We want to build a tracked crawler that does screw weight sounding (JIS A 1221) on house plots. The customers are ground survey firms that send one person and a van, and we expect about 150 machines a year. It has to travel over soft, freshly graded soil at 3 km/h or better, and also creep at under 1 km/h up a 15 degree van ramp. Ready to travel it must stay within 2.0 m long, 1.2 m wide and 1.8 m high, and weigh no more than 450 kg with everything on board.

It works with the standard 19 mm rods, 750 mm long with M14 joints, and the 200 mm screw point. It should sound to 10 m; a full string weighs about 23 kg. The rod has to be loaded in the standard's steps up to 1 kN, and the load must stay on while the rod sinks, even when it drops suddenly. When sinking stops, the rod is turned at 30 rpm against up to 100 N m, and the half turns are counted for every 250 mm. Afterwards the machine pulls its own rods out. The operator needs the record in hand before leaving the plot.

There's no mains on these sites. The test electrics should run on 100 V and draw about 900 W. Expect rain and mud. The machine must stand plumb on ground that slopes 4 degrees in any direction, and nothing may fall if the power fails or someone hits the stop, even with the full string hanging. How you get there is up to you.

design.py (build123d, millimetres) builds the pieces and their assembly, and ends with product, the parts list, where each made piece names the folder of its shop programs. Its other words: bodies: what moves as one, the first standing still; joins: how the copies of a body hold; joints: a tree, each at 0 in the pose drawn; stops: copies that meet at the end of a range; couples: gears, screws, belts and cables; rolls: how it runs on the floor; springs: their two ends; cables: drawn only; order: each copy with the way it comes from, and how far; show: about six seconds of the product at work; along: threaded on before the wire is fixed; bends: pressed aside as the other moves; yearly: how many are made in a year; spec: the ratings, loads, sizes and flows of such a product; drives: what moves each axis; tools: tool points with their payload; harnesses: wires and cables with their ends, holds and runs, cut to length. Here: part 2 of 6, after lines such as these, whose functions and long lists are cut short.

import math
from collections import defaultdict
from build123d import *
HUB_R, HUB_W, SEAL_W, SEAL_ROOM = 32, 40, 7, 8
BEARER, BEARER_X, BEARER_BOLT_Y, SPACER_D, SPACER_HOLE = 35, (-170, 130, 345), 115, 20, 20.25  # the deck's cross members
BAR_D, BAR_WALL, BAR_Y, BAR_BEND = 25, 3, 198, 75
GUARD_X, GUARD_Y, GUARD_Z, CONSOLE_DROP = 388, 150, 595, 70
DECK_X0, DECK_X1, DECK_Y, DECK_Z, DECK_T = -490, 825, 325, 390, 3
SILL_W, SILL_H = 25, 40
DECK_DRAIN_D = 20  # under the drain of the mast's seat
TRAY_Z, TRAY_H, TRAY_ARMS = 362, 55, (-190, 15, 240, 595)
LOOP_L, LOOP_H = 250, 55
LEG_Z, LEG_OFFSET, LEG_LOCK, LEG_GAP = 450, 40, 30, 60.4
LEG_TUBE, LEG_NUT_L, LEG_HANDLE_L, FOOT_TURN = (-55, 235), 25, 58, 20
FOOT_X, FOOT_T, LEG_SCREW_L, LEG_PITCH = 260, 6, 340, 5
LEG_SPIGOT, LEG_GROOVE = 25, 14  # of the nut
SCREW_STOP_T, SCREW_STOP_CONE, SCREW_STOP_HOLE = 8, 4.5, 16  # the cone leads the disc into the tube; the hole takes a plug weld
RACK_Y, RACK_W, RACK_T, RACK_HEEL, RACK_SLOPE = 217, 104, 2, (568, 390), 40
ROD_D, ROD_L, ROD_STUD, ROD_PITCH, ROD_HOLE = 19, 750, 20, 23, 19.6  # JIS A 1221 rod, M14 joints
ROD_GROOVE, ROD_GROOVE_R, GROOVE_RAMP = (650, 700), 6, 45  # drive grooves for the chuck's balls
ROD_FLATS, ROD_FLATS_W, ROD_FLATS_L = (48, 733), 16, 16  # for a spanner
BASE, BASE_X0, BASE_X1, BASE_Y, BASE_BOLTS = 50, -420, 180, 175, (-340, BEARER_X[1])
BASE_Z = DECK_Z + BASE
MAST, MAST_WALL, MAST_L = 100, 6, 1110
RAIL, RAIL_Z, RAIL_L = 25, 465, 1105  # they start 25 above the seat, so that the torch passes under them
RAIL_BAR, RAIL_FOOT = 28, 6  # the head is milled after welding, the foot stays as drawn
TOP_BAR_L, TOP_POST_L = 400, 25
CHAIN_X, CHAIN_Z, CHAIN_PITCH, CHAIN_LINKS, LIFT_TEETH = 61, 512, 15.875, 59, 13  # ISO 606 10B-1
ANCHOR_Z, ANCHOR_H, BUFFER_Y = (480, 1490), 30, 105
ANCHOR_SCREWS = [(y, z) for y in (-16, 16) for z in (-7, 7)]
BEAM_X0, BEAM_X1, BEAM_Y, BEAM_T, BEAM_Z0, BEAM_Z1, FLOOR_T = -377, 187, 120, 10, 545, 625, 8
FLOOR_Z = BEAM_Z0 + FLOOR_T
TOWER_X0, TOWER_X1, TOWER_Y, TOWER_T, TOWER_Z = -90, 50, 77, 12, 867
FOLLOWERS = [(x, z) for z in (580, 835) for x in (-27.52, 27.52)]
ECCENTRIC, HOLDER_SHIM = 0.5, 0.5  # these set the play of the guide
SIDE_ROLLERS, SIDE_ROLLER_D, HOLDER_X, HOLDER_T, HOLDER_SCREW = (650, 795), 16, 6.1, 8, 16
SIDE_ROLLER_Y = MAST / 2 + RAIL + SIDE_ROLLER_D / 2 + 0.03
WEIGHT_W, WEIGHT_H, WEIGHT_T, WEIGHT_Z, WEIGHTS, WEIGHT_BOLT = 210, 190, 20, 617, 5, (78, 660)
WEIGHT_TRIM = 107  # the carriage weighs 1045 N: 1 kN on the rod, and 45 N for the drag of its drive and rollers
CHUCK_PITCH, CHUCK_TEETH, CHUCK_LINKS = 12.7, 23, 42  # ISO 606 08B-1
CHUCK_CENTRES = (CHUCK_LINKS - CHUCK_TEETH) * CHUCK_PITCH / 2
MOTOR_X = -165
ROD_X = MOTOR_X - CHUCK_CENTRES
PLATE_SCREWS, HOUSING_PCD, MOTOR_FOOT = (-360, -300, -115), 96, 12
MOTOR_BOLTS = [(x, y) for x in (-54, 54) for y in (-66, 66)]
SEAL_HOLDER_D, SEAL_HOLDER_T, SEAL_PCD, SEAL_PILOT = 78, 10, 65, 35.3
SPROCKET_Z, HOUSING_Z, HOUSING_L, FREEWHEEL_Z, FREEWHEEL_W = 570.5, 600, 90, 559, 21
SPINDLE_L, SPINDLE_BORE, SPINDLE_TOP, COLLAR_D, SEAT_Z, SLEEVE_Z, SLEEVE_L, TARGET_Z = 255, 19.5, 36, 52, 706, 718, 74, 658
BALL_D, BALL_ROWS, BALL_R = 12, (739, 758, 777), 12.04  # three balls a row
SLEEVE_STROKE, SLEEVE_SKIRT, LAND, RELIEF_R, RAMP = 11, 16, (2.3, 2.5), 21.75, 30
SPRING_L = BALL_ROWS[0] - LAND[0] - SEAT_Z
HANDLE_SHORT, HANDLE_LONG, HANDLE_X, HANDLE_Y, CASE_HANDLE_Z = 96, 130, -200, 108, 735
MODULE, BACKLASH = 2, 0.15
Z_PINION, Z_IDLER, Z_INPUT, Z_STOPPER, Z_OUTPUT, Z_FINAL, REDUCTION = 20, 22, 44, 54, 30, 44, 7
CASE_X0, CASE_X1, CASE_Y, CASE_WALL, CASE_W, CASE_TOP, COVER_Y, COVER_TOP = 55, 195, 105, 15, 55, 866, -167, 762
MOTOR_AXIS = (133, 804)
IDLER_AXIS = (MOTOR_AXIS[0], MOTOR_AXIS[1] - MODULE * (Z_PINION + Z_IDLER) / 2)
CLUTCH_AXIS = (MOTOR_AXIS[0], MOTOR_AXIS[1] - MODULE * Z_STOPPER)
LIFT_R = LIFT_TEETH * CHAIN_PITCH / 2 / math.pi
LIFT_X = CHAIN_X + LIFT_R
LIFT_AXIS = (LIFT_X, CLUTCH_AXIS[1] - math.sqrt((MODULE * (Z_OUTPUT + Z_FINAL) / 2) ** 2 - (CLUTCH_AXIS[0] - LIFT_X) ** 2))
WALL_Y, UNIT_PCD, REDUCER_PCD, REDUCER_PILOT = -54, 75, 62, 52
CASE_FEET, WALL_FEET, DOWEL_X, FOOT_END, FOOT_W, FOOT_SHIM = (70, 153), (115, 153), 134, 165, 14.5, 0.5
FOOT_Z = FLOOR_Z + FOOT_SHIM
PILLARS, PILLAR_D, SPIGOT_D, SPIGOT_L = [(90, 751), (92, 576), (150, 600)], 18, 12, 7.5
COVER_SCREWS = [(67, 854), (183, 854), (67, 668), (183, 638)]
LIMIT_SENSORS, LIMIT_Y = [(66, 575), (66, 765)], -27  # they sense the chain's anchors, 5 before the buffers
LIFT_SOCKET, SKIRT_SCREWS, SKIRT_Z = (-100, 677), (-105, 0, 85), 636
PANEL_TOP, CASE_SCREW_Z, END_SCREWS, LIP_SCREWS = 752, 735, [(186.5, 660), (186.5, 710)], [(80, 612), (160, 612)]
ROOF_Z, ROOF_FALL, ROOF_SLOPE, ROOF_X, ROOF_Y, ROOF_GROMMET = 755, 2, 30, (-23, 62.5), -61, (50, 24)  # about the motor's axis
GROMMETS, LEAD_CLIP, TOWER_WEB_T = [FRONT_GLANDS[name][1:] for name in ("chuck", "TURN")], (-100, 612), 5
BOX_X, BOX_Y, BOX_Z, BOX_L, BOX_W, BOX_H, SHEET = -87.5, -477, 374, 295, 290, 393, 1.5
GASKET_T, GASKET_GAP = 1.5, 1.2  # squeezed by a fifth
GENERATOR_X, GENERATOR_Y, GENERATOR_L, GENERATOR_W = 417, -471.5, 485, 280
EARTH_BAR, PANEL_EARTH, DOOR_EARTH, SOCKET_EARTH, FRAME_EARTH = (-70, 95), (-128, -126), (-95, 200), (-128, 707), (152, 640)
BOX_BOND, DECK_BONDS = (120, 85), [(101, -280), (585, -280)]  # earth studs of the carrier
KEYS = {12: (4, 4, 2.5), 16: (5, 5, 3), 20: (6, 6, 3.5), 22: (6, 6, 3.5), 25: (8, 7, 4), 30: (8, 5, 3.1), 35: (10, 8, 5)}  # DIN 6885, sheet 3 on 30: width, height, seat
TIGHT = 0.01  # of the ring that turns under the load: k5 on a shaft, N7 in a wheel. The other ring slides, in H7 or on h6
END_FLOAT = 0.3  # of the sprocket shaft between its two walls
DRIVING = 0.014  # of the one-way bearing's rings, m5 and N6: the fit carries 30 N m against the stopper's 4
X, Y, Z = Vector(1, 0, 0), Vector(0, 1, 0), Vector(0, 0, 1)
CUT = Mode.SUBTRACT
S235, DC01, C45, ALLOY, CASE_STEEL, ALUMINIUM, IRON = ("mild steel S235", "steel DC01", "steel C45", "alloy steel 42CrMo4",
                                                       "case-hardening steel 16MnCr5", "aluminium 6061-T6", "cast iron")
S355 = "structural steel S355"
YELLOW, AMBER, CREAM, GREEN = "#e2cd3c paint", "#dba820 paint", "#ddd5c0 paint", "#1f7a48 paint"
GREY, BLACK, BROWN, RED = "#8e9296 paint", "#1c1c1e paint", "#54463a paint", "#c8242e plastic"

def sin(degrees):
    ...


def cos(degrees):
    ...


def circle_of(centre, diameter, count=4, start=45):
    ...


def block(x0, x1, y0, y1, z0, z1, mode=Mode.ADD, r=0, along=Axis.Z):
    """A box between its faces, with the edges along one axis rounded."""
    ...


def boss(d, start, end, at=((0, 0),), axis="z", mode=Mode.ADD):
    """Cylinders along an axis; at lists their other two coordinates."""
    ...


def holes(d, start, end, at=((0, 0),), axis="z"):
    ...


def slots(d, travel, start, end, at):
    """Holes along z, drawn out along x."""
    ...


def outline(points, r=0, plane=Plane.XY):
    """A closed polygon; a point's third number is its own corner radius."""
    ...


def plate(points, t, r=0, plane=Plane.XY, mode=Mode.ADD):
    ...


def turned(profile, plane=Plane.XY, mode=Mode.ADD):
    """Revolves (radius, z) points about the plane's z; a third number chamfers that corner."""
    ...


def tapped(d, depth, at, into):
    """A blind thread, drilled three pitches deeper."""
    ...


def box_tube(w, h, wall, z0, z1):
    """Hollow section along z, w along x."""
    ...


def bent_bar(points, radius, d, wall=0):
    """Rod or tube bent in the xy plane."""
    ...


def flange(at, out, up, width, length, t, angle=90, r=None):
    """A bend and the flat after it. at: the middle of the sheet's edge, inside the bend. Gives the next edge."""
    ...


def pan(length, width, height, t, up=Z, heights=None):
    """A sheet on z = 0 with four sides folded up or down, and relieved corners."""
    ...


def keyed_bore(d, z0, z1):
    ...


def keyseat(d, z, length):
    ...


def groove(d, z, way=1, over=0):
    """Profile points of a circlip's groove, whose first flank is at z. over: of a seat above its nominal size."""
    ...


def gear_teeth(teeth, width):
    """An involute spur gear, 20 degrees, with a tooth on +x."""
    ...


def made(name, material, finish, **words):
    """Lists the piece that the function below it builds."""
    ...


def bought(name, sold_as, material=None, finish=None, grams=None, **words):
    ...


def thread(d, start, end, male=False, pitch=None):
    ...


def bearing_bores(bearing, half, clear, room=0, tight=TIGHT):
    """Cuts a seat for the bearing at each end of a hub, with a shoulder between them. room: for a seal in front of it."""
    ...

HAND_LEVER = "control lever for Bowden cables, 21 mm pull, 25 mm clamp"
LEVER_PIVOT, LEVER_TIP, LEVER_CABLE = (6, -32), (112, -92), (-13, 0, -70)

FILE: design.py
@bought("Lever blade", HAND_LEVER, "aluminium", "aluminium", 50)
def make_lever_blade():
    with BuildPart() as blade:
        plate([(0, -25), (16, -26), (42, -58), (113, -88), (110, -96), (37, -67), (14, -50), (5, -76), (-5, -76), (-5, -37)], 8, plane=Plane.XZ.offset(-4))
        boss(14, -4, 4, [LEVER_TIP], "y")
        holes(6.1, -4, 4, [LEVER_PIVOT], "y")
    return blade.part


THROTTLE = "throttle lever with friction washer, for Bowden cable, bolts to the side of a 25 mm tube"
THROTTLE_PIVOT = (0, 30)


@bought("Throttle body", THROTTLE, "PA6", "black plastic", 35)
def make_throttle_body():
    with BuildPart() as body:  # x runs up the tube, z away from it
        block(-24, 16, -10, 44, 8, 22, r=6)
        holes(BAR_D, -24, 16, axis="x")
        holes(6.6, 0, 22)
        turned([(0, 22), (4, 22), (4, 28.1), (8, 28.1), (8, 30, 0.5), (0, 30)], Plane(THROTTLE_PIVOT))
        block(-24, -18, 14, 24, 22, 30)  # the sheath bears here
    return body.part


@bought("Throttle lever", THROTTLE, "PA6", "black plastic", 15)
def make_throttle_lever():
    with BuildPart() as lever:
        boss(28, 22.05, 28.05, [THROTTLE_PIVOT])
        block(-5, 5, 30, 92, 22.05, 28.05, r=4)
        holes(8.1, 22, 29, [THROTTLE_PIVOT])
    return lever.part


@bought("Engine switch", "engine stop switch with 25 mm handlebar clamp and lead, 250 V 1 A", "PA6", "black plastic", 20)
def make_engine_switch():
    with BuildPart() as switch:
        boss(42, -9, 9, axis="x")
        block(-9, 9, -12, 12, 10, 27, r=3)
        boss(12, 27, 32)
        holes(BAR_D, -9, 9, axis="x")
    return switch.part


@bought("Gear knob", "press-on ball knob DIN 319 L, 40 mm, for a 12 mm shaft", "PA6", "black plastic", 35)
def make_gear_knob():
    with BuildPart() as knob:
        Sphere(20)
        split(bisect_by=Plane.XY.offset(-16))
        holes(11.9, -16, 3)
    return knob.part


# Deck and trays

CLAMP_Y, CABLE_Y, CABLE_D, CABLE_CLIPS = 238, -246, 16, (-198, 175, 540)


@made("Deck plate", S235, CREAM)
def make_deck_plate():
    half = [(-205, 145, 20), (DECK_X0, 145), (DECK_X0, DECK_Y), (DECK_X1, DECK_Y), (DECK_X1, 213), (400, 213, 20)]
    with BuildPart() as deck:
        plate(half + [(p[0], -p[1], *p[2:]) for p in half[::-1]], DECK_T)
        for side in (-1, 1):
            block(-130, 90, side * 256, side * 294, 0, DECK_T, CUT, 12)
            holes(9, 0, DECK_T, [(BASE_BOLTS[0], side * CLAMP_Y)])
            holes(13.5, 0, DECK_T, [(x, side * BASE_Y) for x in BASE_BOLTS] + [(x, side * BEARER_BOLT_Y) for x in BEARER_X])
            holes(12, 0, DECK_T, [(GUARD_X, side * GUARD_Y)])
        holes(6.6, 0, DECK_T, [(x, CABLE_Y - 20) for x in CABLE_CLIPS])
        holes(4, 0, DECK_T, DECK_BONDS)
        holes(DECK_DRAIN_D, 0, DECK_T)
    return deck.part


@made("Deck sill", S355, CREAM)
def make_deck_sill():
    with BuildPart() as sill:
        box_tube(SILL_W, SILL_H, 3, 0, DECK_X1 - DECK_X0)
    return sill.part


@made("Deck end rail", S235, CREAM)
def make_deck_end_rail():
    with BuildPart() as rail:
        box_tube(SILL_W, SILL_H, 2, 0, 155)
    return rail.part


def bearer(*bolts):
    with BuildPart() as tube:  # welded from sill to sill
        box_tube(BEARER, BEARER, 3, SILL_W - DECK_Y, DECK_Y - SILL_W)
        holes(SPACER_HOLE, -BEARER, BEARER, [(0, side * y) for y in bolts for side in (-1, 1)], "y")
    return tube.part


@made("Deck bearer", S235, CREAM)
def make_deck_bearer():
    return bearer(BEARER_BOLT_Y)


@made("Mast bearer", S235, CREAM)
def make_mast_bearer():
    return bearer(BEARER_BOLT_Y, BASE_Y)


@made("Deck stringer", S235, CREAM)
def make_deck_stringer():
    with BuildPart() as tube:  # under the front of the tester's base
        box_tube(BEARER, BEARER, 3, DECK_X0 + SILL_W, BEARER_X[0] - BEARER / 2)
        holes(SPACER_HOLE, -BEARER, BEARER, [(0, BASE_BOLTS[0])], "y")
    return tube.part


@made("Bearer spacer", S235, CREAM)
def make_bearer_spacer():
    return make_ring(14, SPACER_D, BEARER)  # welded through the tube, so that a bolt can't crush it


@made("Tray arm", S235, CREAM)
def make_tray_arm():
    with BuildPart() as arm:
        box_tube(30, 15, 2, 0, 270)
    return arm.part


@made("Box tray", DC01, CREAM)
def make_box_tray():
    with BuildPart() as tray:
        pan(BOX_L + 12, -2 * (BOX_Y + DECK_Y), TRAY_H, 2)
        holes(12, 0, 2)  # drain
    return tray.part


@made("Generator tray", DC01, CREAM)
def make_generator_tray():
    with BuildPart() as tray:
        pan(GENERATOR_L + 13, -2 * (GENERATOR_Y + DECK_Y), TRAY_H, 2)
        holes(12, 0, 2)  # drain
    return tray.part


LOOP_POINTS = [(0, 0), (0, LOOP_H), (LOOP_L, LOOP_H), (LOOP_L, 0)]


@made("Deck loop", S235, CREAM)
def make_deck_loop():
    with BuildPart() as loop:
        bent_bar(LOOP_POINTS, 20, 10)
    return loop.part


@made("Base clamp", S235, CREAM)
def make_base_clamp():
    with BuildPart() as clamp:
        block(-20, 20, -20, 28, -3, 0)
        at, out, up = flange(Vector(0, 28, -3), Y, -Z, 40, BASE - 9, 3)
        flange(at - up * 3, out, -up, 40, 40, 3)
        holes(13.5, -3, 0)
        holes(9, -BASE - 3, -BASE, [(0, CLAMP_Y - BASE_Y)])
    return clamp.part


# Legs: z runs from the pivot to the foot, but x in the cheeks

def leg_cheek(drop):
    with BuildPart() as cheek:
        boss(100, 0, 6)
        block(-50, 50, -drop, 0, 0, 6)
        holes(12.15, 0, 6)
        holes(10.15, 0, 6, [(-LEG_LOCK, 0), (0, LEG_LOCK)])  # the pin locks the leg level or upright
    return cheek.part


@made("Outer leg cheek", S235, CREAM)
def make_outer_leg_cheek():
    with BuildPart() as cheek:
        add(leg_cheek(LEG_Z - DECK_Z + DECK_T + SILL_H))
        holes(6, 0, 6, [(LEG_LOCK, 0)])
    return cheek.part


@made("Inner leg cheek", S235, CREAM)
def make_inner_leg_cheek():
    return leg_cheek(LEG_Z - DECK_Z)


@made("Leg stop", S235, CREAM)
def make_leg_stop():
    with BuildPart() as web:  # joins the cheeks, and bears the knuckle's tail
        block(-LEG_GAP / 2, LEG_GAP / 2, 0, LEG_Z - DECK_Z - 20.2, 0, 6)
    return web.part


@made("Leg knuckle", S235, CREAM)
def make_leg_knuckle():
    with BuildPart() as knuckle:
        box_tube(60, 40, 4, -46, 40)
        holes(12.15, -30, 30, axis="x")
        holes(10.15, -30, 30, [(0, -LEG_LOCK)], "x")
    return knuckle.part


@made("Leg tube", S235, CREAM)
def make_leg_tube():
    with BuildPart() as tube:
        boss(40, *LEG_TUBE)
        holes(34, *LEG_TUBE)
        holes(5, -20, 20, [(0, LEG_TUBE[1] - LEG_GROOVE)], "x")  # for the screws that keep the nut in
    return tube.part


@made("Leg nut", S235, "zinc steel", threads=[thread(24, (0, 0, -LEG_SPIGOT), (0, 0, LEG_NUT_L), pitch=LEG_PITCH)])
def make_leg_nut():
    low, high = -LEG_GROOVE - 2.7, -LEG_GROOVE + 3.3
    with BuildPart() as nut:  # turns against the tube's end, and jacks while the foot stands still
        turned([(12, -LEG_SPIGOT), (16.85, -LEG_SPIGOT, 1), (16.85, low), (13.7, low), (13.7, high), (16.85, high), (16.85, 0), (22.5, 0, 0.5), (22.5, LEG_NUT_L, 2), (12, LEG_NUT_L)])
    return nut.part


@made("Leg handle", S355, "zinc steel")
def make_leg_handle():
    with BuildPart() as handle:
        boss(10, 0, LEG_HANDLE_L)
    return handle.part


@made("Screw stop", S235, "steel")
def make_screw_stop():
    with BuildPart() as disc:  # guides the screw's tail in the tube, and ends its travel
        turned([(SCREW_STOP_HOLE / 2, 0), (16.5, 0, SCREW_STOP_CONE), (16.5, SCREW_STOP_T, 1.5), (SCREW_STOP_HOLE / 2, SCREW_STOP_T)])
    return disc.part


@bought("Leg screw", f"trapezoidal threaded rod DIN 103 Tr24 x 5, {LEG_SCREW_L} long, unplated", S235, "blackened steel",
        threads=[thread(24, (0, 0, 0), (0, 0, LEG_SCREW_L), True, LEG_PITCH)])
def make_leg_screw():
    with BuildPart() as screw:
        boss(24, 0, LEG_SCREW_L)
    return screw.part


@made("Leg foot", S235, "#5e4034 paint")
def make_leg_foot():
    with BuildPart() as foot:
        block(-55, 55, -55, 55, 0, FOOT_T, r=10)
        holes(9, 0, FOOT_T, [(-40, -40), (-40, 40), (40, -40), (40, 40)])
    return foot.part


# Rod rack

RACK_BACK = (803, RACK_HEEL[1] + (803 - RACK_HEEL[0]) * math.tan(math.radians(RACK_SLOPE)))
RACK_OUTLINE = [(382, DECK_Z), RACK_HEEL, RACK_BACK, (803, 690, 8), (770, 717, 8), (597, 717, 8), (593, 592, 3), (439, 752, 8), (212, 837, 4), (311, 681, 3), (210, 590, 4)]


@made("Rack side", DC01, CREAM)
def make_rack_side():
    with BuildPart() as side:
        plate([(p[0] - RACK_HEEL[0], p[1] - RACK_HEEL[1], *p[2:]) for p in RACK_OUTLINE], RACK_T)
        with BuildSketch():
            with Locations((-120, 160)):
                SlotOverall(280, 6, rotation=90 + RACK_SLOPE)
        extrude(amount=RACK_T, mode=CUT)
    return side.part


@made("Rack bottom", DC01, CREAM)
def make_rack_bottom():
    run = math.dist(RACK_HEEL, RACK_BACK) - 2
    with BuildPart() as bottom:
        block(0, run, -RACK_W / 2, RACK_W / 2, 0, RACK_T)
        flange(Vector(run, 0, RACK_T), X, Z, RACK_W, 95, RACK_T, 90 - RACK_SLOPE)
    return bottom.part


@made("Rack wall", DC01, CREAM)
def make_rack_wall():
    with BuildPart() as wall:
        block(0, 215, -RACK_W / 2, RACK_W / 2, 0, RACK_T)
    return wall.part


ROD_NESTS = [(ROD_PITCH * row, 15 + ROD_PITCH * lane) for row in range(4) for lane in range(3)]
SPARE_NESTS = ROD_NESTS[:3]


@made("Rod guide", DC01, CREAM)
def make_rod_guide():
    with BuildPart() as guide:
        block(-15, 3 * ROD_PITCH + 15, 0, 2 * ROD_PITCH + 29, 0, RACK_T)
        holes(ROD_HOLE, 0, RACK_T, ROD_NESTS)
    return guide.part


@made("Spare rod heel", DC01, CREAM)
def make_spare_rod_heel():
    with BuildPart() as heel:
        block(-14, 14, 0, 2 * ROD_PITCH + 29, 0, RACK_T)
    return heel.part


@made("Spare rod guide", DC01, CREAM)
def make_spare_rod_guide():
    with BuildPart() as guide:
        add(make_spare_rod_heel())
        holes(ROD_HOLE, 0, RACK_T, SPARE_NESTS)
    return guide.part


@made("Point holder", S235, CREAM)
def make_point_holder():
    with BuildPart() as holder:
        block(-20, 20, -RACK_W / 2, RACK_W / 2, 0, 6)
        holes(14, 0, 6)
    return holder.part


RUN_OUT = Vector(sin(GROOVE_RAMP), 0, cos(GROOVE_RAMP)) * 6
GROOVE_ENDS = [Vector(ROD_GROOVE_R + BALL_D / 2, 0, z) for z in ROD_GROOVE]
# The path of a ball's centre turns sharply, so a ball bears at 45 degrees from the first: 1 kN on the rod puts 330 N on a land
GROOVE_PATH = Polyline(GROOVE_ENDS[0] + (RUN_OUT.X, 0, -RUN_OUT.Z), *GROOVE_ENDS, GROOVE_ENDS[1] + RUN_OUT)


@made("Sounding rod", ALLOY, "steel")
def make_sounding_rod():
    top = ROD_L + ROD_STUD
    with BuildPart() as rod:  # of bar that is sold tempered to 32 HRC; the grooves are hardened to 52
        turned([(0, 0), (ROD_D / 2, 0, 0.8), (ROD_D / 2, ROD_L, 0.8), (5.5, ROD_L), (5.5, ROD_L + 4), (7, ROD_L + 4), (7, top, 1.5), (0, top)])
        tapped(14, ROD_STUD + 4, (0, 0, 0), Z)
        with BuildPart(mode=Mode.PRIVATE) as flute:
            with BuildSketch(Plane(GROOVE_ENDS[1]), mode=Mode.PRIVATE) as section:
                Circle(BALL_D / 2)
                split(bisect_by=Plane.YZ, keep=Keep.BOTTOM)
            corner = Axis(GROOVE_ENDS[1], Y)
            extrude(section.sketch, (ROD_GROOVE[1] - ROD_GROOVE[0]) / 2, dir=-Z)
            revolve(section.sketch, corner, GROOVE_RAMP)
            extrude(section.sketch.rotate(corner, GROOVE_RAMP), RUN_OUT.length, dir=RUN_OUT)
            mirror(about=Plane.XY.offset(sum(ROD_GROOVE) / 2))
        with PolarLocations(0, 3):
            add(flute.part, mode=CUT)
        for z in ROD_FLATS:
            for side in (-1, 1):
                block(side * ROD_FLATS_W / 2, side * ROD_D, -ROD_D, ROD_D, z - ROD_FLATS_L / 2, z + ROD_FLATS_L / 2, CUT, 1, Axis.Y)
    return rod.part


@bought("Screw point", "screw point JIS A 1221, 33.3 x 200, M14", "hardened steel", "steel", 620, threads=[thread(14, (0, 0, 0), (0, 0, -ROD_STUD), male=True)])
def make_screw_point():
    with BuildPart() as point:  # a square taper with one twist
        for k in range(13):
            with BuildSketch(Plane.XY.offset(20 + 15 * k)):
                RegularPolygon(9 + 2.55 * k if k < 4 else 16.65 * (1 - ((k - 3) / 9.2) ** 2), 4, rotation=30 * k)
        loft()
        boss(ROD_D, 0, 21)
        boss(14, -ROD_STUD, 0)
    return point.part


# Generator

GENERATOR = "inverter generator 100 V 1.6 kVA"
GENERATOR_BAND = 96  # half the width of the black middle shell
FILLER, GENERATOR_CAPS = (-92, -78), [(-18, -48), (65, -65)]


def generator_outline(inset, y):
    a = GENERATOR_L / 2 - inset
    points = [(-a, 12 + inset, 60 - inset), (a, 12 + inset, 60 - inset), (a, 350 - inset, 115 - inset), (0, 385 - inset, 700), (-a, 350 - inset, 115 - inset)]
    return outline(points, plane=Plane.XZ.offset(y))


@bought("Generator", GENERATOR, "PP", "#26282c plastic", 18500)
def make_generator():
    end = GENERATOR_L / 2
    with BuildPart() as shell:
        extrude(generator_outline(0, 0), GENERATOR_BAND, both=True)
        fillet(shell.faces().filter_by(Axis.Y).edges(), 6)
        with BuildLine(Plane.XZ) as arch:
            ThreePointArc((-135, 345), (35, 425), (200, 318))
        with BuildSketch(Plane(arch.line @ 0, x_dir=Y, z_dir=arch.line % 0)):
            RectangleRounded(46, 28, 11)
        sweep(path=arch.line)
        with BuildPart(mode=Mode.PRIVATE) as marks:
            block(end - 60, end, -84, 84, 34, 316, r=12, along=Axis.X)  # seam of the exhaust cover
            block(end - 60, end, -82, 82, 36, 314, CUT, 10, Axis.X)
            with Locations(*[(end - 30, 0, 58 + 12 * k) for k in range(20)]):
                Box(60, 140, 6)  # its grille
            boss(10, end - 60, end, [(y, z) for y in (-73, 73) for z in (46, 303)], "x")  # its screws
            boss(44, 330, 390, GENERATOR_CAPS)  # seams of two caps
            holes(40, 330, 390, GENERATOR_CAPS)
            for x0, x1, z0 in ((-end, -160, 40), (150, end, 316)):
                block(x0, x1, -0.75, 0.75, z0, 390)  # seam between the shell's halves
            extrude(generator_outline(4, 0), GENERATOR_BAND, both=True, mode=CUT)
        add(marks.part, mode=CUT)
        with BuildPart(mode=Mode.PRIVATE) as filler:  # its spill apron laps over the side cover
            turned([(0, 340), (56, 340), (56, 360), (44, 374), (26, 378), (26, 384), (37, 384), (37, 410, 6), (10, 412), (8, 420), (0, 420)], Plane((*FILLER, 0)))
            holes(9, 384, 411, circle_of(FILLER, 78, 10))
            add(make_generator_side(), mode=CUT)
        add(filler.part)
        holes(52, end - 30, end, [(12, 255)], "x")
        boss(36, 0, 14, [(x, y) for x in (-165, 165) for y in (-68, 68)])
    return shell.part


@bought("Generator side", GENERATOR, "PP", RED, 550)
def make_generator_side():
    with BuildPart() as side:
        loft([generator_outline(inset, y) for inset, y in ((7, GENERATOR_BAND), (12, 116), (26, 132), (48, GENERATOR_W / 2 - 2))])
        holes(12, -GENERATOR_W / 2, -128, [(x, z) for x in (-165, 165) for z in (80, 285)], "y")  # screw wells
        with BuildSketch(mode=Mode.PRIVATE) as seam:  # of the service cover
            RectangleRounded(280, 210, 30)
            RectangleRounded(277, 207, 28.5, mode=CUT)
        extrude(Plane.XZ.offset(GENERATOR_W / 2) * Pos(0, 180) * seam.sketch, 3.5, dir=Y, mode=CUT)
    return side.part


@bought("Generator dial", GENERATOR, "PP", "#7d8796 plastic", 40)
def make_generator_dial():
    with BuildPart() as dial:
        turned([(0, 0), (46, 0), (46, 5, 2), (38, 5), (36, 2), (0, 2)])
        block(-7, 7, -32, 32, 2, 6, r=4)
    return dial.part


OUTLET = (-150, 235)


def plug_pins():
    with BuildPart() as pins:  # JIS C 8303
        for side in (-1, 1):
            block(-6.3, 0, side * 5.6, side * 7.1, -17, 0)
        boss(4.8, -20, 0, [(8.7, 0)])
    return pins.part


@bought("Generator panel", GENERATOR, "PP", "black plastic", 300)
def make_generator_panel():
    face = GENERATOR_W / 2 - 2
    with BuildPart() as panel:
        plate([(-192, 150), (-60, 150), (-60, 318), (-192, 296, 45)], 6, 15, Plane.XZ.offset(-face - 6))
        turned([(0, 0), (62, 0), (62, 12, 4), (48, 12), (44, 7), (0, 7)], Plane((-45, face, 205), z_dir=Y))
        block(-80, -10, face + 7, face + 22, 196, 214, r=6, along=Axis.Y)  # starter grip
        for z in (OUTLET[1], OUTLET[1] - 52):
            boss(42, face, face + 21, [(OUTLET[0], z)], "y")
            add(Plane((OUTLET[0], face + 21, z), x_dir=-X, z_dir=Y) * plug_pins(), mode=CUT)
    return panel.part


# Base and mast

@made("Base tube", S235, AMBER)
def make_base_tube():
    with BuildPart() as tube:
        box_tube(BASE, BASE, 3, BASE_X0, BASE_X1)
        holes(SPACER_HOLE, -BASE, BASE, [(0, x) for x in BASE_BOLTS], "y")
    return tube.part


@made("Base spacer", S235, AMBER)
def make_base_spacer():
    return make_ring(14, SPACER_D, BASE)  # welded through the tube, so that a bolt can't crush it


@made("Base cross tube", S235, AMBER)
def make_base_cross_tube():
    with BuildPart() as tube:
        box_tube(BASE, BASE, 3, BASE / 2 - BASE_Y, BASE_Y - BASE / 2)
    return tube.part


@made("Mast seat", S235, AMBER)
def make_mast_seat():
    with BuildPart() as seat:
        box_tube(150, BASE, 6, BASE / 2 - BASE_Y, BASE_Y - BASE / 2)
        holes(6, 0, BASE, [(0, -BUFFER_Y), (0, BUFFER_Y)], "y")
        holes(11, -BASE, BASE, axis="y")  # drains the mast
    return seat.part


@made("Mast", S235, YELLOW)
def make_mast():
    with BuildPart() as mast:
        box_tube(MAST, MAST, MAST_WALL, 0, MAST_L)
        holes(6, 0, MAST, [(y, h + z - BASE_Z) for h in ANCHOR_Z for y, z in ANCHOR_SCREWS], "x")
    return mast.part


@made("Chain strip", S235, YELLOW)
def make_chain_strip():
    with BuildPart() as strip:  # backs the chain against the sprocket's push
        block(-14, 14, 0, CHAIN_LINKS * CHAIN_PITCH, 0, 3)
    return strip.part


@made("Rail", C45, "blackened steel")
def make_rail():
    with BuildPart() as rail:  # milled on the bare mast, which lies on its face: both tracks of the side rollers are cut from one zero
        block(-RAIL / 2, RAIL / 2, -RAIL / 2, RAIL / 2, 0, RAIL_L)
        block(-RAIL_BAR / 2, RAIL_BAR / 2, -RAIL / 2, RAIL_FOOT - RAIL / 2, 0, RAIL_L)
        tapped(8, 18, Z * RAIL_L, -Z)
    return rail.part


@made("Top bar", S235, YELLOW)
def make_top_bar():
    with BuildPart() as bar:
        box_tube(RAIL, RAIL, 2, -TOP_BAR_L / 2, TOP_BAR_L / 2)
        for d, wall in ((9, -RAIL), (15, RAIL)):  # the screws' heads bear on the lower wall
            holes(d, 0, wall, [(0, side * (MAST + RAIL) / 2) for side in (-1, 1)], "y")
    return bar.part


@made("Top post", S235, YELLOW)
def make_top_post():
    with BuildPart() as post:
        block(-RAIL / 2, RAIL / 2, -RAIL / 2, RAIL / 2, 0, TOP_POST_L)
        holes(9, 0, TOP_POST_L)
    return post.part


@made("Chain anchor", S235, "zinc steel")
def make_chain_anchor():
    with BuildPart() as anchor:
        block(-11, 11, -25, 25, -ANCHOR_H / 2, ANCHOR_H / 2)
        holes(10.5, -ANCHOR_H, ANCHOR_H)
        holes(6.6, -11, 11, ANCHOR_SCREWS, "x")
    return anchor.part


LIFT_CHAIN = "roller chain 10B-1, 59 pitches, with two M10 anchor bolts"


@bought("Chain bolt", LIFT_CHAIN, "steel", "zinc steel", 45, threads=[thread(10, (0, 0, 14), (0, 0, 68), male=True)])
def make_chain_bolt():
    with BuildPart() as bolt:
        block(-7, 7, -10, 10, -6, 14)
        block(-7, 7, -6.8, 6.8, -6, 9, CUT)
        boss(5.08, -10, 10, axis="y")
        boss(10, 14, 68)
    return bolt.part


def roller_chain(pins, closed, roller, inner, over, height, pin_length):
    """A chain in the xy plane through its pins; the first link is an inner one."""
    links = list(zip(pins, pins[1:] + pins[:closed]))
    with BuildPart() as chain:
        for side in (-1, 1):
            for first, z0, z1 in ((0, inner / 2, over / 2), (1, over / 2, pin_length / 2 - 1)):
                with BuildSketch(Plane.XY.offset(side * z0)):
                    for a, b in links[first::2]:
                        SlotCenterPoint((a + b) / 2, b, height - first)
                extrude(amount=z1 - z0, dir=Z * side)
        boss(roller, -inner / 2, inner / 2, [(p.X, p.Y) for p in pins])
    return chain.part


@bought("Lift chain", LIFT_CHAIN, "steel", "blackened steel", 890)
def make_lift_chain():
    with BuildPart() as chain:
        add(roller_chain([Y * CHAIN_PITCH * k for k in range(CHAIN_LINKS + 1)], False, 10.16, 9.65, 13.3, 14.7, 19.6))
        holes(5.12, -10, 10, [(0, 0), (0, CHAIN_LINKS * CHAIN_PITCH)])
    return chain.part


def sprocket_teeth(teeth, pitch, roller, width):
    """ISO 606 teeth from z = 0 up, with a gap on +x."""
    r, seat = pitch / 2 / sin(180 / teeth), 0.51 * roller
    with BuildSketch() as gap:
        with Locations((r, 0)):
            Circle(seat)
        Polygon(*[(r + x, side * y) for side, order in ((-1, 1), (1, -1)) for x, y in [(-seat * sin(30), seat * cos(30)), (seat, seat * 1.75)][::order]], align=None)
    with BuildSketch() as wheel:
        Circle(r + 0.3 * roller)
        with PolarLocations(0, teeth):
            add(gap.sketch, mode=CUT)
    extrude(wheel.sketch, width)


# Carriage frame

def mast_opening(t):
    block(-54, 54, -54, 54, 0, t, CUT, 4)
    block(-16, 16, -TOWER_Y, TOWER_Y, 0, t, CUT)
    block(0, 81, -29, 29, 0, t, CUT, 4)


FLOOR_DRAINS = [(x, y) for x in (-355, -215) for y in (-100, 100)]
ENCODER_Y, ENCODER_FEET = -93, [(LIFT_X + 28, -108), (LIFT_X + 44, -108)]
FOOT_ROWS = [(CASE_FEET, CASE_Y + 7), (WALL_FEET, WALL_Y + CASE_WALL / 2)]
DOWELS, DOWEL_SLOT, SEAL_SCREWS = [(DOWEL_X, y) for _, y in FOOT_ROWS], 2, circle_of((ROD_X, 0), SEAL_PCD)


@made("Carriage floor", S235, AMBER)
def make_carriage_floor():
    with BuildPart() as floor:
        block(BEAM_X0, BEAM_X1, -BEAM_Y, BEAM_Y, 0, FLOOR_T)
        mast_opening(FLOOR_T)
        holes(40, 0, FLOOR_T, [(ROD_X, 0)])
        holes(8, 0, FLOOR_T, SEAL_SCREWS)  # the seal's holder can shift 1.5 each way
        holes(9, 0, FLOOR_T, FLOOR_DRAINS + [(x, y) for feet, y in FOOT_ROWS for x in feet])
        holes(6, 0, FLOOR_T, DOWELS[:1])  # H7 for the dowel that places the lift drive
        with BuildSketch():  # the second dowel only clocks it
            with Locations(DOWELS[1]):
                SlotCenterToCenter(DOWEL_SLOT, 6.04, rotation=90)
        extrude(amount=FLOOR_T, mode=CUT)
        holes(5, 0, FLOOR_T, ENCODER_FEET)
    return floor.part


@made("Beam side", S235, AMBER)
def make_beam_side():
    high = BEAM_Z1 - BEAM_Z0
    with BuildPart() as side:
        plate([(BEAM_X0, 0), (BEAM_X1, 0), (BEAM_X1, high), (TOWER_X0 - 7, high), (TOWER_X0 - 7, high - 10), (BEAM_X0, high - 10)], BEAM_T)
        holes(16, 0, BEAM_T, [(x, z - BEAM_Z0) for x, z in FOLLOWERS[:2]])  # a key turns the lower followers' eccentrics here
        holes(5, 0, BEAM_T, [(x, z - BEAM_Z0) for x, z in LIP_SCREWS])
        for x in PLATE_SCREWS:
            tapped(6, 13, (x, high - 10, BEAM_T / 2), -Y)
    return side.part

@made("Beam front", S235, AMBER)
def make_beam_front():
    half = [(BEAM_Y + BEAM_T, 0), (BEAM_Y + BEAM_T, BEAM_Z1 - BEAM_Z0), (100, 95, 6), (100, 140, 15)]
    with BuildPart() as front:
        plate(half + [(-p[0], *p[1:]) for p in half[::-1]], 8)
        holes(13, 0, 8, [(side * WEIGHT_BOLT[0], WEIGHT_BOLT[1] - BEAM_Z0) for side in (-1, 1)])
    return front.part


@made("Beam rear", S235, AMBER)
def make_beam_rear():
    half, high = BEAM_Y + BEAM_T, BEAM_Z1 - BEAM_Z0
    with BuildPart() as rear:
        plate([(-half, 0), (half, 0), (half, high), (100, high), (100, high + 21), (-half, high + 21)], 8)
        holes(5, 0, 8, [(y, SKIRT_Z - BEAM_Z0) for y in SKIRT_SCREWS])
        block(-40, 40, 16, 46, 0, 8, CUT, 4)  # the chain is oiled through this window
    return rear.part


@made("Tower cheek", S235, YELLOW)
def make_tower_cheek():
    with BuildPart() as cheek:
        block(TOWER_X0, TOWER_X1, 0, TOWER_Z - FLOOR_Z, 0, TOWER_T)
        holes(15, 0, TOWER_T, [(x, z + ECCENTRIC - FLOOR_Z) for x, z in FOLLOWERS])  # H7 for the collar of a KRE30
        for z in SIDE_ROLLERS:
            block(-7.5, HOLDER_X + 17.5, z - FLOOR_Z - 10, z - FLOOR_Z + 10, 0, TOWER_T, CUT, 2)
            holes(4, 0, TOWER_T, [(HOLDER_X + HOLDER_T / 2, z - FLOOR_Z + side * HOLDER_SCREW) for side in (-1, 1)])
    return cheek.part


@made("Roller holder", S235, YELLOW)
def make_roller_holder():
    nose, seat = TOWER_Y - SIDE_ROLLER_Y - 0.5, TOWER_Y + TOWER_T + HOLDER_SHIM - SIDE_ROLLER_Y
    half = [(nose, 9, 3), (seat, 9), (seat, HOLDER_SCREW + 6), (seat + 10, HOLDER_SCREW + 6, 2)]
    with BuildPart() as holder:  # carries a side roller in a window of the tower
        plate(half + [(p[0], -p[1], *p[2:]) for p in half[::-1]], HOLDER_T)
        holes(6, 0, HOLDER_T)  # H7 for the stud of a KR16
        holes(4.5, seat, seat + 10, [(side * HOLDER_SCREW, HOLDER_T / 2) for side in (-1, 1)], "x")
    return holder.part


@made("Tower web", S235, YELLOW)
def make_tower_web():
    wide, step, high = BEAM_Y - TOWER_Y - TOWER_T, BEAM_Z1 - FLOOR_Z, COVER_TOP - FLOOR_Z
    with BuildPart() as web:  # the front of the final gears' room; rain drains past its corners
        plate([(7, 0), (wide - 7, 0), (wide, 7), (wide, high), (-BEAM_T, high, 4), (-BEAM_T, step), (0, step), (0, 7)], TOWER_WEB_T)
        for d, places in ((14, GROMMETS), (4, [LEAD_CLIP])):
            holes(d, 0, TOWER_WEB_T, [(y + BEAM_Y, z - FLOOR_Z) for y, z in places])
    return web.part


@made("Tower front", S235, YELLOW)
def make_tower_front():
    step = BEAM_Z1 - FLOOR_Z - 10
    half = [(BEAM_Y - 1, 0), (BEAM_Y - 1, step), (TOWER_Y + TOWER_T, step), (TOWER_Y + TOWER_T, TOWER_Z - FLOOR_Z - 30)]
    with BuildPart() as front:  # its foot shuts the chain's room
        plate(half + [(-x, y) for x, y in half[::-1]], 5)
    return front.part


@made("Tower top", S235, YELLOW)
def make_tower_top():
    with BuildPart() as top:
        block(TOWER_X0 - 12, TOWER_X1, -98, 98, 0, 8, r=10)
        mast_opening(8)
    return top.part


def weight(hole):
    a, b = WEIGHT_W / 2, WEIGHT_H / 2
    half = [(a - 28, -b), (a, 28 - b), (a, b - 28), (a - 28, b)]
    with BuildPart() as slab:
        plate(half + [(-x, y) for x, y in half[::-1]], WEIGHT_T, 25)
        holes(hole, 0, WEIGHT_T, [(side * WEIGHT_BOLT[0], WEIGHT_BOLT[1] - WEIGHT_Z) for side in (-1, 1)])
    return slab.part


@made("Weight", S235, AMBER)
def make_weight():
    with BuildPart() as slab:
        add(weight(13))
        holes(WEIGHT_TRIM, 0, WEIGHT_T)
    return slab.part


@made("Front weight", S235, AMBER)
def make_front_weight():
    return weight(12)


BAIL_POINTS = [(0, -50), (36, -50), (36, 50), (0, 50)]


@made("Weight bail", S235, AMBER)
def make_weight_bail():
    with BuildPart() as bail:
        bent_bar(BAIL_POINTS, 16, 8)
    return bail.part


# Chuck

@made("Chuck plate", S235, AMBER)
def make_chuck_plate():
    with BuildPart() as deck:
        block(BEAM_X0 + 0.5, TOWER_X0 - 7.5, -BEAM_Y - BEAM_T - 3, BEAM_Y + BEAM_T + 3, 0, 10)
        holes(78.3, 0, 10, [(ROD_X, 0)])
        holes(8, 0, 10, circle_of((ROD_X, 0), HOUSING_PCD))
        slots(60.4, 4, 0, 10, [(MOTOR_X, 0)])  # the motor slides to tension the chain
        holes(10, 0, 10, [(MOTOR_X + x, y) for x, y in MOTOR_BOLTS])
        for side in (-1, 1):
            holes(6.6, 0, 10, [(x, side * (BEAM_Y + BEAM_T / 2)) for x in PLATE_SCREWS])
            holes(5.5, 0, 10, [(HANDLE_X + end * HANDLE_SHORT / 2, side * HANDLE_Y) for end in (-1, 1)])
    return deck.part


@made("Spindle housing", S235, "zinc steel")
def make_spindle_housing():
    half = HOUSING_L / 2
    face = BEAM_Z1 - HOUSING_Z - half
    with BuildPart() as housing:  # 62 H7 seats for 6007 bearings
        turned([(0, -half), (39, -half, 1), (39, face), (56, face), (56, face + 12, 1), (39, face + 12), (39, half, 2), (0, half)])
        bearing_bores("6007", half, 55, tight=0)
        holes(9, face, face + 12, circle_of((0, 0), HOUSING_PCD))
        holes(8, -40, 0, [(0, TARGET_Z - HOUSING_Z - half)], "y")
    return housing.part


@made("Seal holder", ALUMINIUM, "aluminium")
def make_seal_holder():
    r, seat = SEAL_HOLDER_D / 2, SEAL_HOLDER_T - SEAL_W
    with BuildPart() as holder:  # 52 H8 for the shaft seal; its lip centres it on the spindle within 0.15 before it is screwed down
        turned([(SEAL_PILOT / 2, 0, 0.5), (r, 0, 0.5), (r, SEAL_HOLDER_T, 0.5), (26, SEAL_HOLDER_T, 0.5), (26, seat), (SEAL_PILOT / 2, seat, 0.5)])
        holes(5, 0, SEAL_HOLDER_T, circle_of((0, 0), SEAL_PCD))
    return holder.part


SPINDLE_KEY_Z, TARGET_FLAT, TARGET_W, BALL_SEAT, BALL_HOLE, MOUTH_D = SPROCKET_Z + 14 - BEAM_Z0, 14.5, 16, 11.4, 12.2, 25


@made("Spindle", CASE_STEEL, "blackened steel")
def make_spindle():
    collar, seat, bore, top = HOUSING_Z + HOUSING_L - BEAM_Z0, SEAT_Z - BEAM_Z0, SPINDLE_BORE / 2, SPINDLE_TOP / 2
    journal, mouth = (35 + TIGHT) / 2, (MOUTH_D / 2 - bore) * cos(RAMP) / sin(RAMP)
    with BuildPart() as spindle:  # 35 k5 for 6007 bearings; a cone at each end leads the rod in
        turned([(bore, mouth), (MOUTH_D / 2, 0), (journal, 0, 1), *groove(35, SPROCKET_Z - BEAM_Z0, -1, TIGHT), *groove(35, HOUSING_Z - BEAM_Z0, -1, TIGHT),
                (journal, collar), (21.5, collar), (21.5, collar + 2), (COLLAR_D / 2, collar + 2), (COLLAR_D / 2, seat, 0.5), (top, seat),
                *groove(SPINDLE_TOP, SLEEVE_Z + SLEEVE_L + 2 - BEAM_Z0), (top, SPINDLE_L, 1), (MOUTH_D / 2, SPINDLE_L), (bore, SPINDLE_L - mouth)])
        keyseat(35, SPINDLE_KEY_Z, 25)
        for side in (-1, 1):  # two flats, by which the half turns are counted
            block(side * TARGET_FLAT, side * 20, -20, 20, TARGET_Z - BEAM_Z0 - TARGET_W / 2, TARGET_Z - BEAM_Z0 + TARGET_W / 2, CUT, 1, Axis.Y)
        # A driving ball bears on the straight wall, 0.6 outside the round bottom; that closes to 10.4 and keeps it in when the rod is out
        with BuildPart(mode=Mode.PRIVATE) as pocket:
            with BuildSketch():
                with Locations(((BALL_SEAT + top) / 2, 0)):
                    SlotCenterToCenter(top - BALL_SEAT, BALL_HOLE)
                split(bisect_by=Plane.XZ)
            revolve(axis=Axis.X)
        with Locations(*[Z * (z - BEAM_Z0) for z in BALL_ROWS]):
            with PolarLocations(0, 3):
                add(pocket.part, mode=CUT)
    return spindle.part


LAND_R, SKIRT_R, SLEEVE_STOP = SPINDLE_TOP / 2 + 0.05, COLLAR_D / 2 + 0.05, SEAT_Z + SLEEVE_STROKE - SLEEVE_Z
SLEEVE_LANDS = [(z - LAND[0] - SLEEVE_Z, z + LAND[1] - SLEEVE_Z) for z in BALL_ROWS]
RAMP_L = (RELIEF_R - LAND_R) * cos(RAMP) / sin(RAMP)


@made("Release sleeve", CASE_STEEL, "#7f76a8 paint")
def make_release_sleeve():
    bore = [p for low, high in SLEEVE_LANDS for p in ((RELIEF_R, low), (LAND_R, low), (LAND_R, high), (RELIEF_R, high + RAMP_L))]
    with BuildPart() as sleeve:  # a land holds each row of balls in; the lands and the skirt guide it over 77
        turned([(SKIRT_R, -SLEEVE_SKIRT, 0.5), (29, -SLEEVE_SKIRT, 0.5), (29, 0), (56, 0, 1), (56, 6), (40, 6, 1.5), (40, SLEEVE_L, 5), (RELIEF_R, SLEEVE_L),
                *bore[:0:-1], (23.5, SLEEVE_LANDS[0][0], 1), (23.5, SLEEVE_STOP), (SKIRT_R, SLEEVE_STOP)])
    return sleeve.part


@made("Sleeve spring", "spring steel", "steel")
def make_sleeve_spring():
    return make_ring(39.6, 44, SPRING_L)  # presses with 50 N, twice the sleeve's weight


CHUCK_MOTOR = "three-phase gear motor 200 V 400 W, 60:1, 110 N m, shaft 30, slotted flange"


@bought("Chuck motor", CHUCK_MOTOR, "cast aluminium", GREY, 9500)
def make_chuck_motor():
    with BuildPart() as motor:
        block(-52, 52, -52, 52, 0, 75, r=10)
        turned([(0, -8), (30, -8, 0.5), (30, 10), (50, 10), (50, 180), (57, 180), (57, 222, 10), (0, 222)])
        with Locations(Z * 128):
            with PolarLocations(52, 20):
                Box(8, 3, 96)  # cooling ribs
        with Locations(Z * 222):
            with PolarLocations(29, 12):
                Box(24, 5, 6, mode=CUT)  # fan grille
        plate([(-45, 85), (-118, 85, 8), (-118, 150, 30), (-75, 205, 20), (-45, 205)], 84, plane=Plane.YZ.offset(-42))  # terminal box
        boss(18, 42, 54, [(-102, 100)], "x")
        holes(35.1, -8, 20)
        for side in (-1, 1):
            block(-66, 66, side * 42, side * 78, 0, MOTOR_FOOT, r=8)
        slots(11, 4, 0, MOTOR_FOOT, MOTOR_BOLTS)
    return motor.part


@bought("Chuck motor shaft", CHUCK_MOTOR, "steel", "steel", 580)
def make_chuck_motor_shaft():
    neck, top = 2 * FREEWHEEL_W, BEAM_Z1 + 20 - FREEWHEEL_Z
    with BuildPart() as shaft:
        turned([(0, -4), (15, -4, 0.5), *groove(30, 0, -1), (15, neck), (17.5, neck), (17.5, top), (0, top)])
        block(15 - KEYS[30][2], 16, -4, 4, 1, neck - 1, CUT)
    return shaft.part


@bought("Freewheel key", "low key DIN 6885 sheet 3, form B, 8 x 5 x 40", C45, "steel", 12)
def make_freewheel_key():
    with BuildPart() as key:  # 88 MPa on its flank at 100 N m
        block(0, KEYS[30][1], -4, 4, 1, 2 * FREEWHEEL_W - 1)
    return key.part


@bought("Chuck freewheel", "one-way clutch bearing CSK30P-2RS, 30 x 62 x 21, keyed, 138 N m", "bearing steel", "steel", 300)
def make_chuck_freewheel():
    with BuildPart() as clutch:
        turned([(0, 0), (31, 0, 0.5), (31, FREEWHEEL_W, 0.5), (0, FREEWHEEL_W)])
        keyed_bore(30, 0, FREEWHEEL_W)
    return clutch.part


@bought("Motor sprocket", "sprocket 08B-1, 23 teeth, hub on both sides, bore 62 N6", C45, "steel", 690)
def make_motor_sprocket():
    hub = FREEWHEEL_Z - SPROCKET_Z, FREEWHEEL_Z - SPROCKET_Z + 2 * FREEWHEEL_W
    with BuildPart() as sprocket:
        sprocket_teeth(CHUCK_TEETH, CHUCK_PITCH, 8.51, 7.2)
        boss(78, *hub)
        holes(61.97, *hub)
    return sprocket.part


@bought("Spindle sprocket", "sprocket 08B-1, 23 teeth, bore 35, keyway 10", C45, "steel", 740)
def make_spindle_sprocket():
    with BuildPart() as sprocket:
        sprocket_teeth(CHUCK_TEETH, CHUCK_PITCH, 8.51, 7.2)
        boss(68, 0, 28)
        keyed_bore(35, 0, 28)
    return sprocket.part


@bought("Chuck chain", "roller chain ISO 606 08B, 42 links, closed by a connecting link", "steel", "grey steel", 374)
def make_chuck_chain():
    r, run, pins = CHUCK_PITCH / 2 / sin(180 / CHUCK_TEETH), CHUCK_CENTRES / CHUCK_PITCH, []
    for k in range(CHUCK_LINKS // 2):
        turn = max(k - run, 0) * 360 / CHUCK_TEETH
        pins.append(Vector(min(k, run) * CHUCK_PITCH + r * sin(turn), r * cos(turn)))
    return roller_chain(pins + [X * CHUCK_CENTRES - p for p in pins], True, 8.51, 7.75, 11.3, 11.8, 17)


# Lift drive. Walls and covers are drawn as seen from -y, about the clutch's axis; shafts run along z, which is the product's y

def on_wall(*points):
    return [(p[0] - CLUTCH_AXIS[0], p[1] - CLUTCH_AXIS[1], *p[2:]) for p in points]


CASE_OUTLINE = on_wall((CASE_X0, BEAM_Z1 + 1), (CASE_X1, BEAM_Z1 + 1, 4), (CASE_X1, CASE_TOP, 4), (CASE_X0, CASE_TOP, 4))
ROOF_FRAME = Pos(MOTOR_AXIS[0], 0, ROOF_Z) * Rot(0, ROOF_FALL, 0)
ROOF_RISE = Pos(ROOF_X[0], 0, 2 * SHEET) * Rot(0, ROOF_SLOPE - ROOF_FALL, 0) * Pos(0, 0, -2 * SHEET)  # its front part climbs over a pillar
ROOF_TABS, TAB_HOLE = [ROOF_RISE * Pos(-48, 0, 0), Pos(51, 0, 0)], 10
ROOF_SCREWS = [(ROOF_FRAME * tab * Pos(0, CASE_Y - SHEET, TAB_HOLE)).position for tab in ROOF_TABS]


def gear_room(z0, z1):
    with BuildSketch(Plane.XY.offset(z0)) as room:
        with Locations((0, MODULE * Z_STOPPER / 2)):
            SlotCenterToCenter(MODULE * Z_STOPPER, MODULE * Z_STOPPER + 7, rotation=90)
    extrude(room.sketch, z1 - z0, mode=CUT)


def foot_holes(screws, z):
    for x in screws:
        tapped(8, 20, (*on_wall((x, FOOT_Z))[0], z), Y)
    turned([(0, 0), (3, 0), (3, 14), (0, 15.8)], Plane((*on_wall((DOWEL_X, FOOT_Z))[0], z), z_dir=Y), CUT)  # H7 for a dowel


@made("Gear case", ALUMINIUM, YELLOW)
def make_gear_case():
    with BuildPart() as case:
        plate(CASE_OUTLINE, CASE_W, plane=Plane.XY.offset(-CASE_W))
        plate(on_wall((CASE_X0, FOOT_Z), (FOOT_END, FOOT_Z), (FOOT_END, BEAM_Z1 + 1, 11), (185, BEAM_Z1 + 1), (185, 640), (CASE_X0, 640)), FOOT_W, plane=Plane.XY.offset(-FOOT_W))
        gear_room(-CASE_W, -CASE_WALL)
        for centre in on_wall(MOTOR_AXIS, CLUTCH_AXIS):
            holes(50, -CASE_WALL, 0, [centre])
            holes(5.5, -CASE_WALL, 0, circle_of(centre, UNIT_PCD))
            holes(10, -CASE_WALL, -9, circle_of(centre, UNIT_PCD))
        holes(8, -CASE_WALL, 0, on_wall(IDLER_AXIS))
        holes(42, -12 - END_FLOAT, 0, on_wall(LIFT_AXIS))  # H7 for the 6004 bearing that floats
        holes(36, -13, 0, on_wall(LIFT_AXIS))
        holes(SPIGOT_D, -CASE_WALL, 0, on_wall(*PILLARS))  # H7, in the same set-up as the bores
        holes(19, -CASE_WALL, -SPIGOT_L - 0.5, on_wall(*PILLARS))
        foot_holes(CASE_FEET, -7)
        tapped(5, 11, (*on_wall((CASE_X1, CASE_SCREW_Z))[0], -7.5), -X)
        for p in ROOF_SCREWS:
            tapped(4, 8, (*on_wall((p.X, p.Z))[0], 0), -Z)
        for p in on_wall(*COVER_SCREWS):
            tapped(5, 14, (*p, -CASE_W), Z)
    return case.part


@made("Gear case gasket", "rubber NBR", "black rubber")
def make_gear_case_gasket():
    with BuildPart() as gasket:
        plate(CASE_OUTLINE, GASKET_T)
        gear_room(0, GASKET_T)
        holes(5.5, 0, GASKET_T, on_wall(*COVER_SCREWS))
    return gasket.part


@made("Gear case cover", S235, YELLOW)
def make_gear_case_cover():
    with BuildPart() as cover:
        plate(CASE_OUTLINE, 3)
        holes(5.5, 0, 3, on_wall(*COVER_SCREWS, *[(CLUTCH_AXIS[0] + side * HANDLE_SHORT / 2, CASE_HANDLE_Z) for side in (-1, 1)]))
    return cover.part


def wall_blank(stock=0):
    """stock is left on the foot."""
    with BuildPart() as blank:
        plate(on_wall((CASE_X0, FOOT_Z - stock), (FOOT_END, FOOT_Z - stock), (FOOT_END, 735, 10), (144, 735, 10), (71, 777, 10), (CASE_X0, 777, 5)), CASE_WALL)
    return blank.part


@made("Reducer wall", ALUMINIUM, "aluminium")
def make_reducer_wall():
    with BuildPart() as wall:
        add(wall_blank())
        holes(REDUCER_PILOT, 0, 4)  # H7
        holes(34, 0, CASE_WALL)
        holes(5.5, 0, CASE_WALL, circle_of((0, 0), REDUCER_PCD))
        holes(9.5, 9, CASE_WALL, circle_of((0, 0), REDUCER_PCD))
        holes(42, 0, 12, on_wall(LIFT_AXIS))  # H7 for a 6004 bearing
        holes(36, 0, CASE_WALL, on_wall(LIFT_AXIS))
        holes(SPIGOT_D, 0, CASE_WALL, on_wall(*PILLARS))  # H7, in the same set-up as the bores
        holes(8, 0, CASE_WALL, on_wall(*LIMIT_SENSORS))
        holes(4, 0, CASE_WALL, on_wall(FRAME_EARTH))
        foot_holes(WALL_FEET, CASE_WALL / 2)
    return wall.part


REDUCER_Y = WALL_Y + CASE_WALL
PILLAR_L = CASE_Y - REDUCER_Y


@made("Tie pillar", C45, "blackened steel")
def make_tie_pillar():
    neck, spigot = PILLAR_L / 2, SPIGOT_D / 2 - 0.01
    half = [(PILLAR_D / 2, neck, 0.3), (spigot, neck), (spigot, neck + SPIGOT_L, 0.5), (0, neck + SPIGOT_L)]
    with BuildPart() as pillar:  # three make one frame of the gear case and the reducer wall, with their bores in line
        turned([(p[0], -p[1], *p[2:]) for p in half[::-1]] + half)
        for side in (-1, 1):
            tapped(6, 21, Z * side * (neck + SPIGOT_L), Z * -side)
    return pillar.part


GEAR_Y, GEAR_W, STOPPER_Y, STOPPER_W, FINAL_Y, FINAL_W = 122, 12, 140, 14, -74, 18
IDLER_FACE = 11.5  # the intermediate gear floats between its washer and the head of its shoulder screw
PINION_HUB, FINAL_HUB, STOPPER_FACE = 18, (-12, 22), 8
PINION_L = STOPPER_Y + STOPPER_W - GEAR_Y + 1


@made("Pinion shaft", C45, "blackened steel")
def make_pinion_shaft():
    neck = PINION_L - STOPPER_W
    with BuildPart() as shaft:
        gear_teeth(Z_PINION, GEAR_W + 2)
        turned([(0, 0), (13, 0), (13, neck), (10 + DRIVING / 2, neck), (10 + DRIVING / 2, PINION_L, 0.5), (0, PINION_L)])
        keyed_bore(12, 0, PINION_L)
    return shaft.part


@made("Intermediate gear", C45, "blackened steel")
def make_intermediate_gear():
    with BuildPart() as gear:
        gear_teeth(Z_IDLER, IDLER_FACE)
        holes(14, 0, IDLER_FACE)
    return gear.part


@made("Stopper gear", C45, "blackened steel")
def make_stopper_gear():
    with BuildPart() as gear:
        gear_teeth(Z_STOPPER, STOPPER_FACE)
        boss(62, 0, STOPPER_W)
        holes(47 - DRIVING, 0, STOPPER_W)  # for the one-way bearing CSK20
    return gear.part


@made("Input gear", C45, "blackened steel")
def make_input_gear():
    with BuildPart() as gear:
        gear_teeth(Z_INPUT, GEAR_W)
        keyed_bore(22, 0, GEAR_W)
    return gear.part


@made("Transmission gear", C45, "blackened steel")
def make_transmission_gear():
    with BuildPart() as gear:
        gear_teeth(Z_STOPPER, STOPPER_FACE)
        boss(26, 0, STOPPER_W)
        keyed_bore(12, 0, STOPPER_W)
    return gear.part


@made("Output pinion", C45, "blackened steel")
def make_output_pinion():
    with BuildPart() as gear:
        gear_teeth(Z_OUTPUT, FINAL_W)
        boss(30, -PINION_HUB, 0)
        keyed_bore(16, -PINION_HUB, FINAL_W)
    return gear.part


@made("Final gear", C45, "blackened steel")
def make_final_gear():
    with BuildPart() as gear:
        gear_teeth(Z_FINAL, FINAL_W)
        boss(34, *FINAL_HUB)
        keyed_bore(20, *FINAL_HUB)
    return gear.part


SHAFT_KEYS, CARRIER_KEY = [(20, FINAL_Y + sum(FINAL_HUB) / 2, 32), (25, 10, 25)], (16, FINAL_Y + (FINAL_W - PINION_HUB) / 2, 32)  # shaft, middle, length
CLUTCH_KEYS = [(12, 23, 18), (12, STOPPER_Y + STOPPER_W / 2, 12)]
SHAFT_END, SHAFT_STEP = ENCODER_Y - 26, ENCODER_Y + 3


@made("Sprocket shaft", C45, "blackened steel")
def make_sprocket_shaft():
    neck, seat = WALL_Y + CASE_WALL, (20 + TIGHT) / 2
    with BuildPart() as shaft:  # 20 k5 seats for 6004 bearings
        turned([(0, SHAFT_END), (4, SHAFT_END, 0.5), (4, SHAFT_STEP), (seat, SHAFT_STEP, 0.5), *groove(20, FINAL_Y + FINAL_HUB[0], -1, TIGHT), (seat, neck),
                (12.5, neck), (12.5, CASE_Y), (seat, CASE_Y), (seat, CASE_Y + 12, 0.5), (0, CASE_Y + 12)])
        for key in SHAFT_KEYS:
            keyseat(*key)
    return shaft.part


@bought("Lift sprocket", "pin gear sprocket for straight 10B-1 chain, 13 involute teeth induction hardened to 50-55 HRC, bore 25, keyway 8", C45, "steel", 390,
        threads=[thread(6, (23.5, 0, 19), (15.8, 0, 19))])
def make_lift_sprocket():
    seat, tip = 5.25, 37.5
    # The flanks unwind from the pitch circle, so the chain pulls on one radius all through a tooth
    flank = [Vector(LIFT_R, -run).rotate(Axis.Z, math.degrees((run + seat) / LIFT_R)) for run in (0, 6, 10, 14, 17, 20)]
    with BuildSketch() as gap:
        with BuildLine():
            for side in (-1, 1):
                Spline(*[(p.X, side * p.Y) for p in flank])
            ThreePointArc(flank[0], (LIFT_R - seat - 0.2, 0), (flank[0].X, -flank[0].Y))
            Polyline(flank[-1], (tip + 3, 0), (flank[-1].X, -flank[-1].Y))
        make_face()
    with BuildPart() as sprocket:
        with BuildSketch():
            Circle(tip)
            with PolarLocations(0, LIFT_TEETH):
                add(gap.sketch, mode=CUT)
        extrude(amount=9)
        boss(47, 0, 30)
        keyed_bore(25, 0, 30)
        holes(6, 12, 24, [(0, 19)], "x")
    return sprocket.part


LIFT_MOTOR = "three-phase gear motor 200 V 200 W, 1700 rpm, 3:1, with spring brake 2 N m, 24 V 0.8 A"
UNIT_THREADS = [thread(5, (x, y, CASE_Y), (x, y, CASE_Y - 14)) for x, y in circle_of((0, 0), UNIT_PCD)]


@bought("Lift motor", LIFT_MOTOR, "cast aluminium", GREY, 7200, threads=UNIT_THREADS)
def make_lift_motor():
    with BuildPart() as motor:
        turned([(0, -145), (52, -145, 8), (52, -62), (46, -62), (46, 30), (45, 30), (45, CASE_Y), (24.98, CASE_Y), (24.98, CASE_Y + 4, 0.5), (0, CASE_Y + 4)])
        with Locations(Z * -15):
            with PolarLocations(48, 14, start_angle=140, angular_range=280):
                Box(7, 3, 78)  # cooling ribs
        block(-45, 45, -45, 45, CASE_Y - 9, CASE_Y, r=28)  # flange
        boss(92, 52, 58)  # joint of the gear head
        block(40, 94, -38, 36, -45, 40, r=9, along=None)  # terminal box
        block(90, 98, -29, 27, -36, 31, r=8, along=Axis.X)  # its lid
        boss(6, 98, 99.5, [(-21, -28), (19, 23)], "x")
        holes(16.1, 60, CASE_Y + 4)
        holes(5, CASE_Y - 14, CASE_Y, circle_of((0, 0), UNIT_PCD))
    return motor.part


@bought("Lift motor shaft", LIFT_MOTOR, "steel", "steel", 125)
def make_lift_motor_shaft():
    end = STOPPER_Y + STOPPER_W
    with BuildPart() as shaft:
        turned([(0, 60), (8, 60), (8, GEAR_Y - 1), (6, GEAR_Y - 1), *groove(12, end), (6, end + 3, 0.5), (0, end + 3)])
        keyseat(12, GEAR_Y + 7, 12)
    return shaft.part


CLUTCH = "magnetic powder clutch 24 V 1 A, 10 N m, concentric shafts"


@bought("Powder clutch", CLUTCH, "steel", BLACK, 3000, threads=UNIT_THREADS)
def make_powder_clutch():
    with BuildPart() as casing:
        turned([(6.5, 38), (58, 38, 3), (58, CASE_Y), (24.98, CASE_Y), (24.98, CASE_Y + 4, 0.5), (18, CASE_Y + 4), (18, CASE_Y), (22, CASE_Y), (22, 95), (18, 95), (18, 88), (41, 88), (41, 52), (6.5, 52)])
        holes(5, CASE_Y - 14, CASE_Y, circle_of((0, 0), UNIT_PCD))
    return casing.part


@bought("Clutch bearing", CLUTCH, "bearing steel", "steel", 60)
def make_clutch_bearing():
    with BuildPart() as bearing:
        turned([(14.03, 95), (22, 95), (22, CASE_Y), (14.03, CASE_Y)])
    return bearing.part


@bought("Clutch input", CLUTCH, "steel", "steel", 750)
def make_clutch_input():
    with BuildPart() as drum:
        turned([(6.05, 52.1), (40, 52.1), (40, 87.9), (14, 87.9), (14, GEAR_Y), (11, GEAR_Y), *groove(22, GEAR_Y + GEAR_W), (11, STOPPER_Y), (6.05, STOPPER_Y),
                (6.05, 83), (35, 83), (35, 57), (6.05, 57)])
        keyseat(22, GEAR_Y + GEAR_W / 2, 10)
    return drum.part
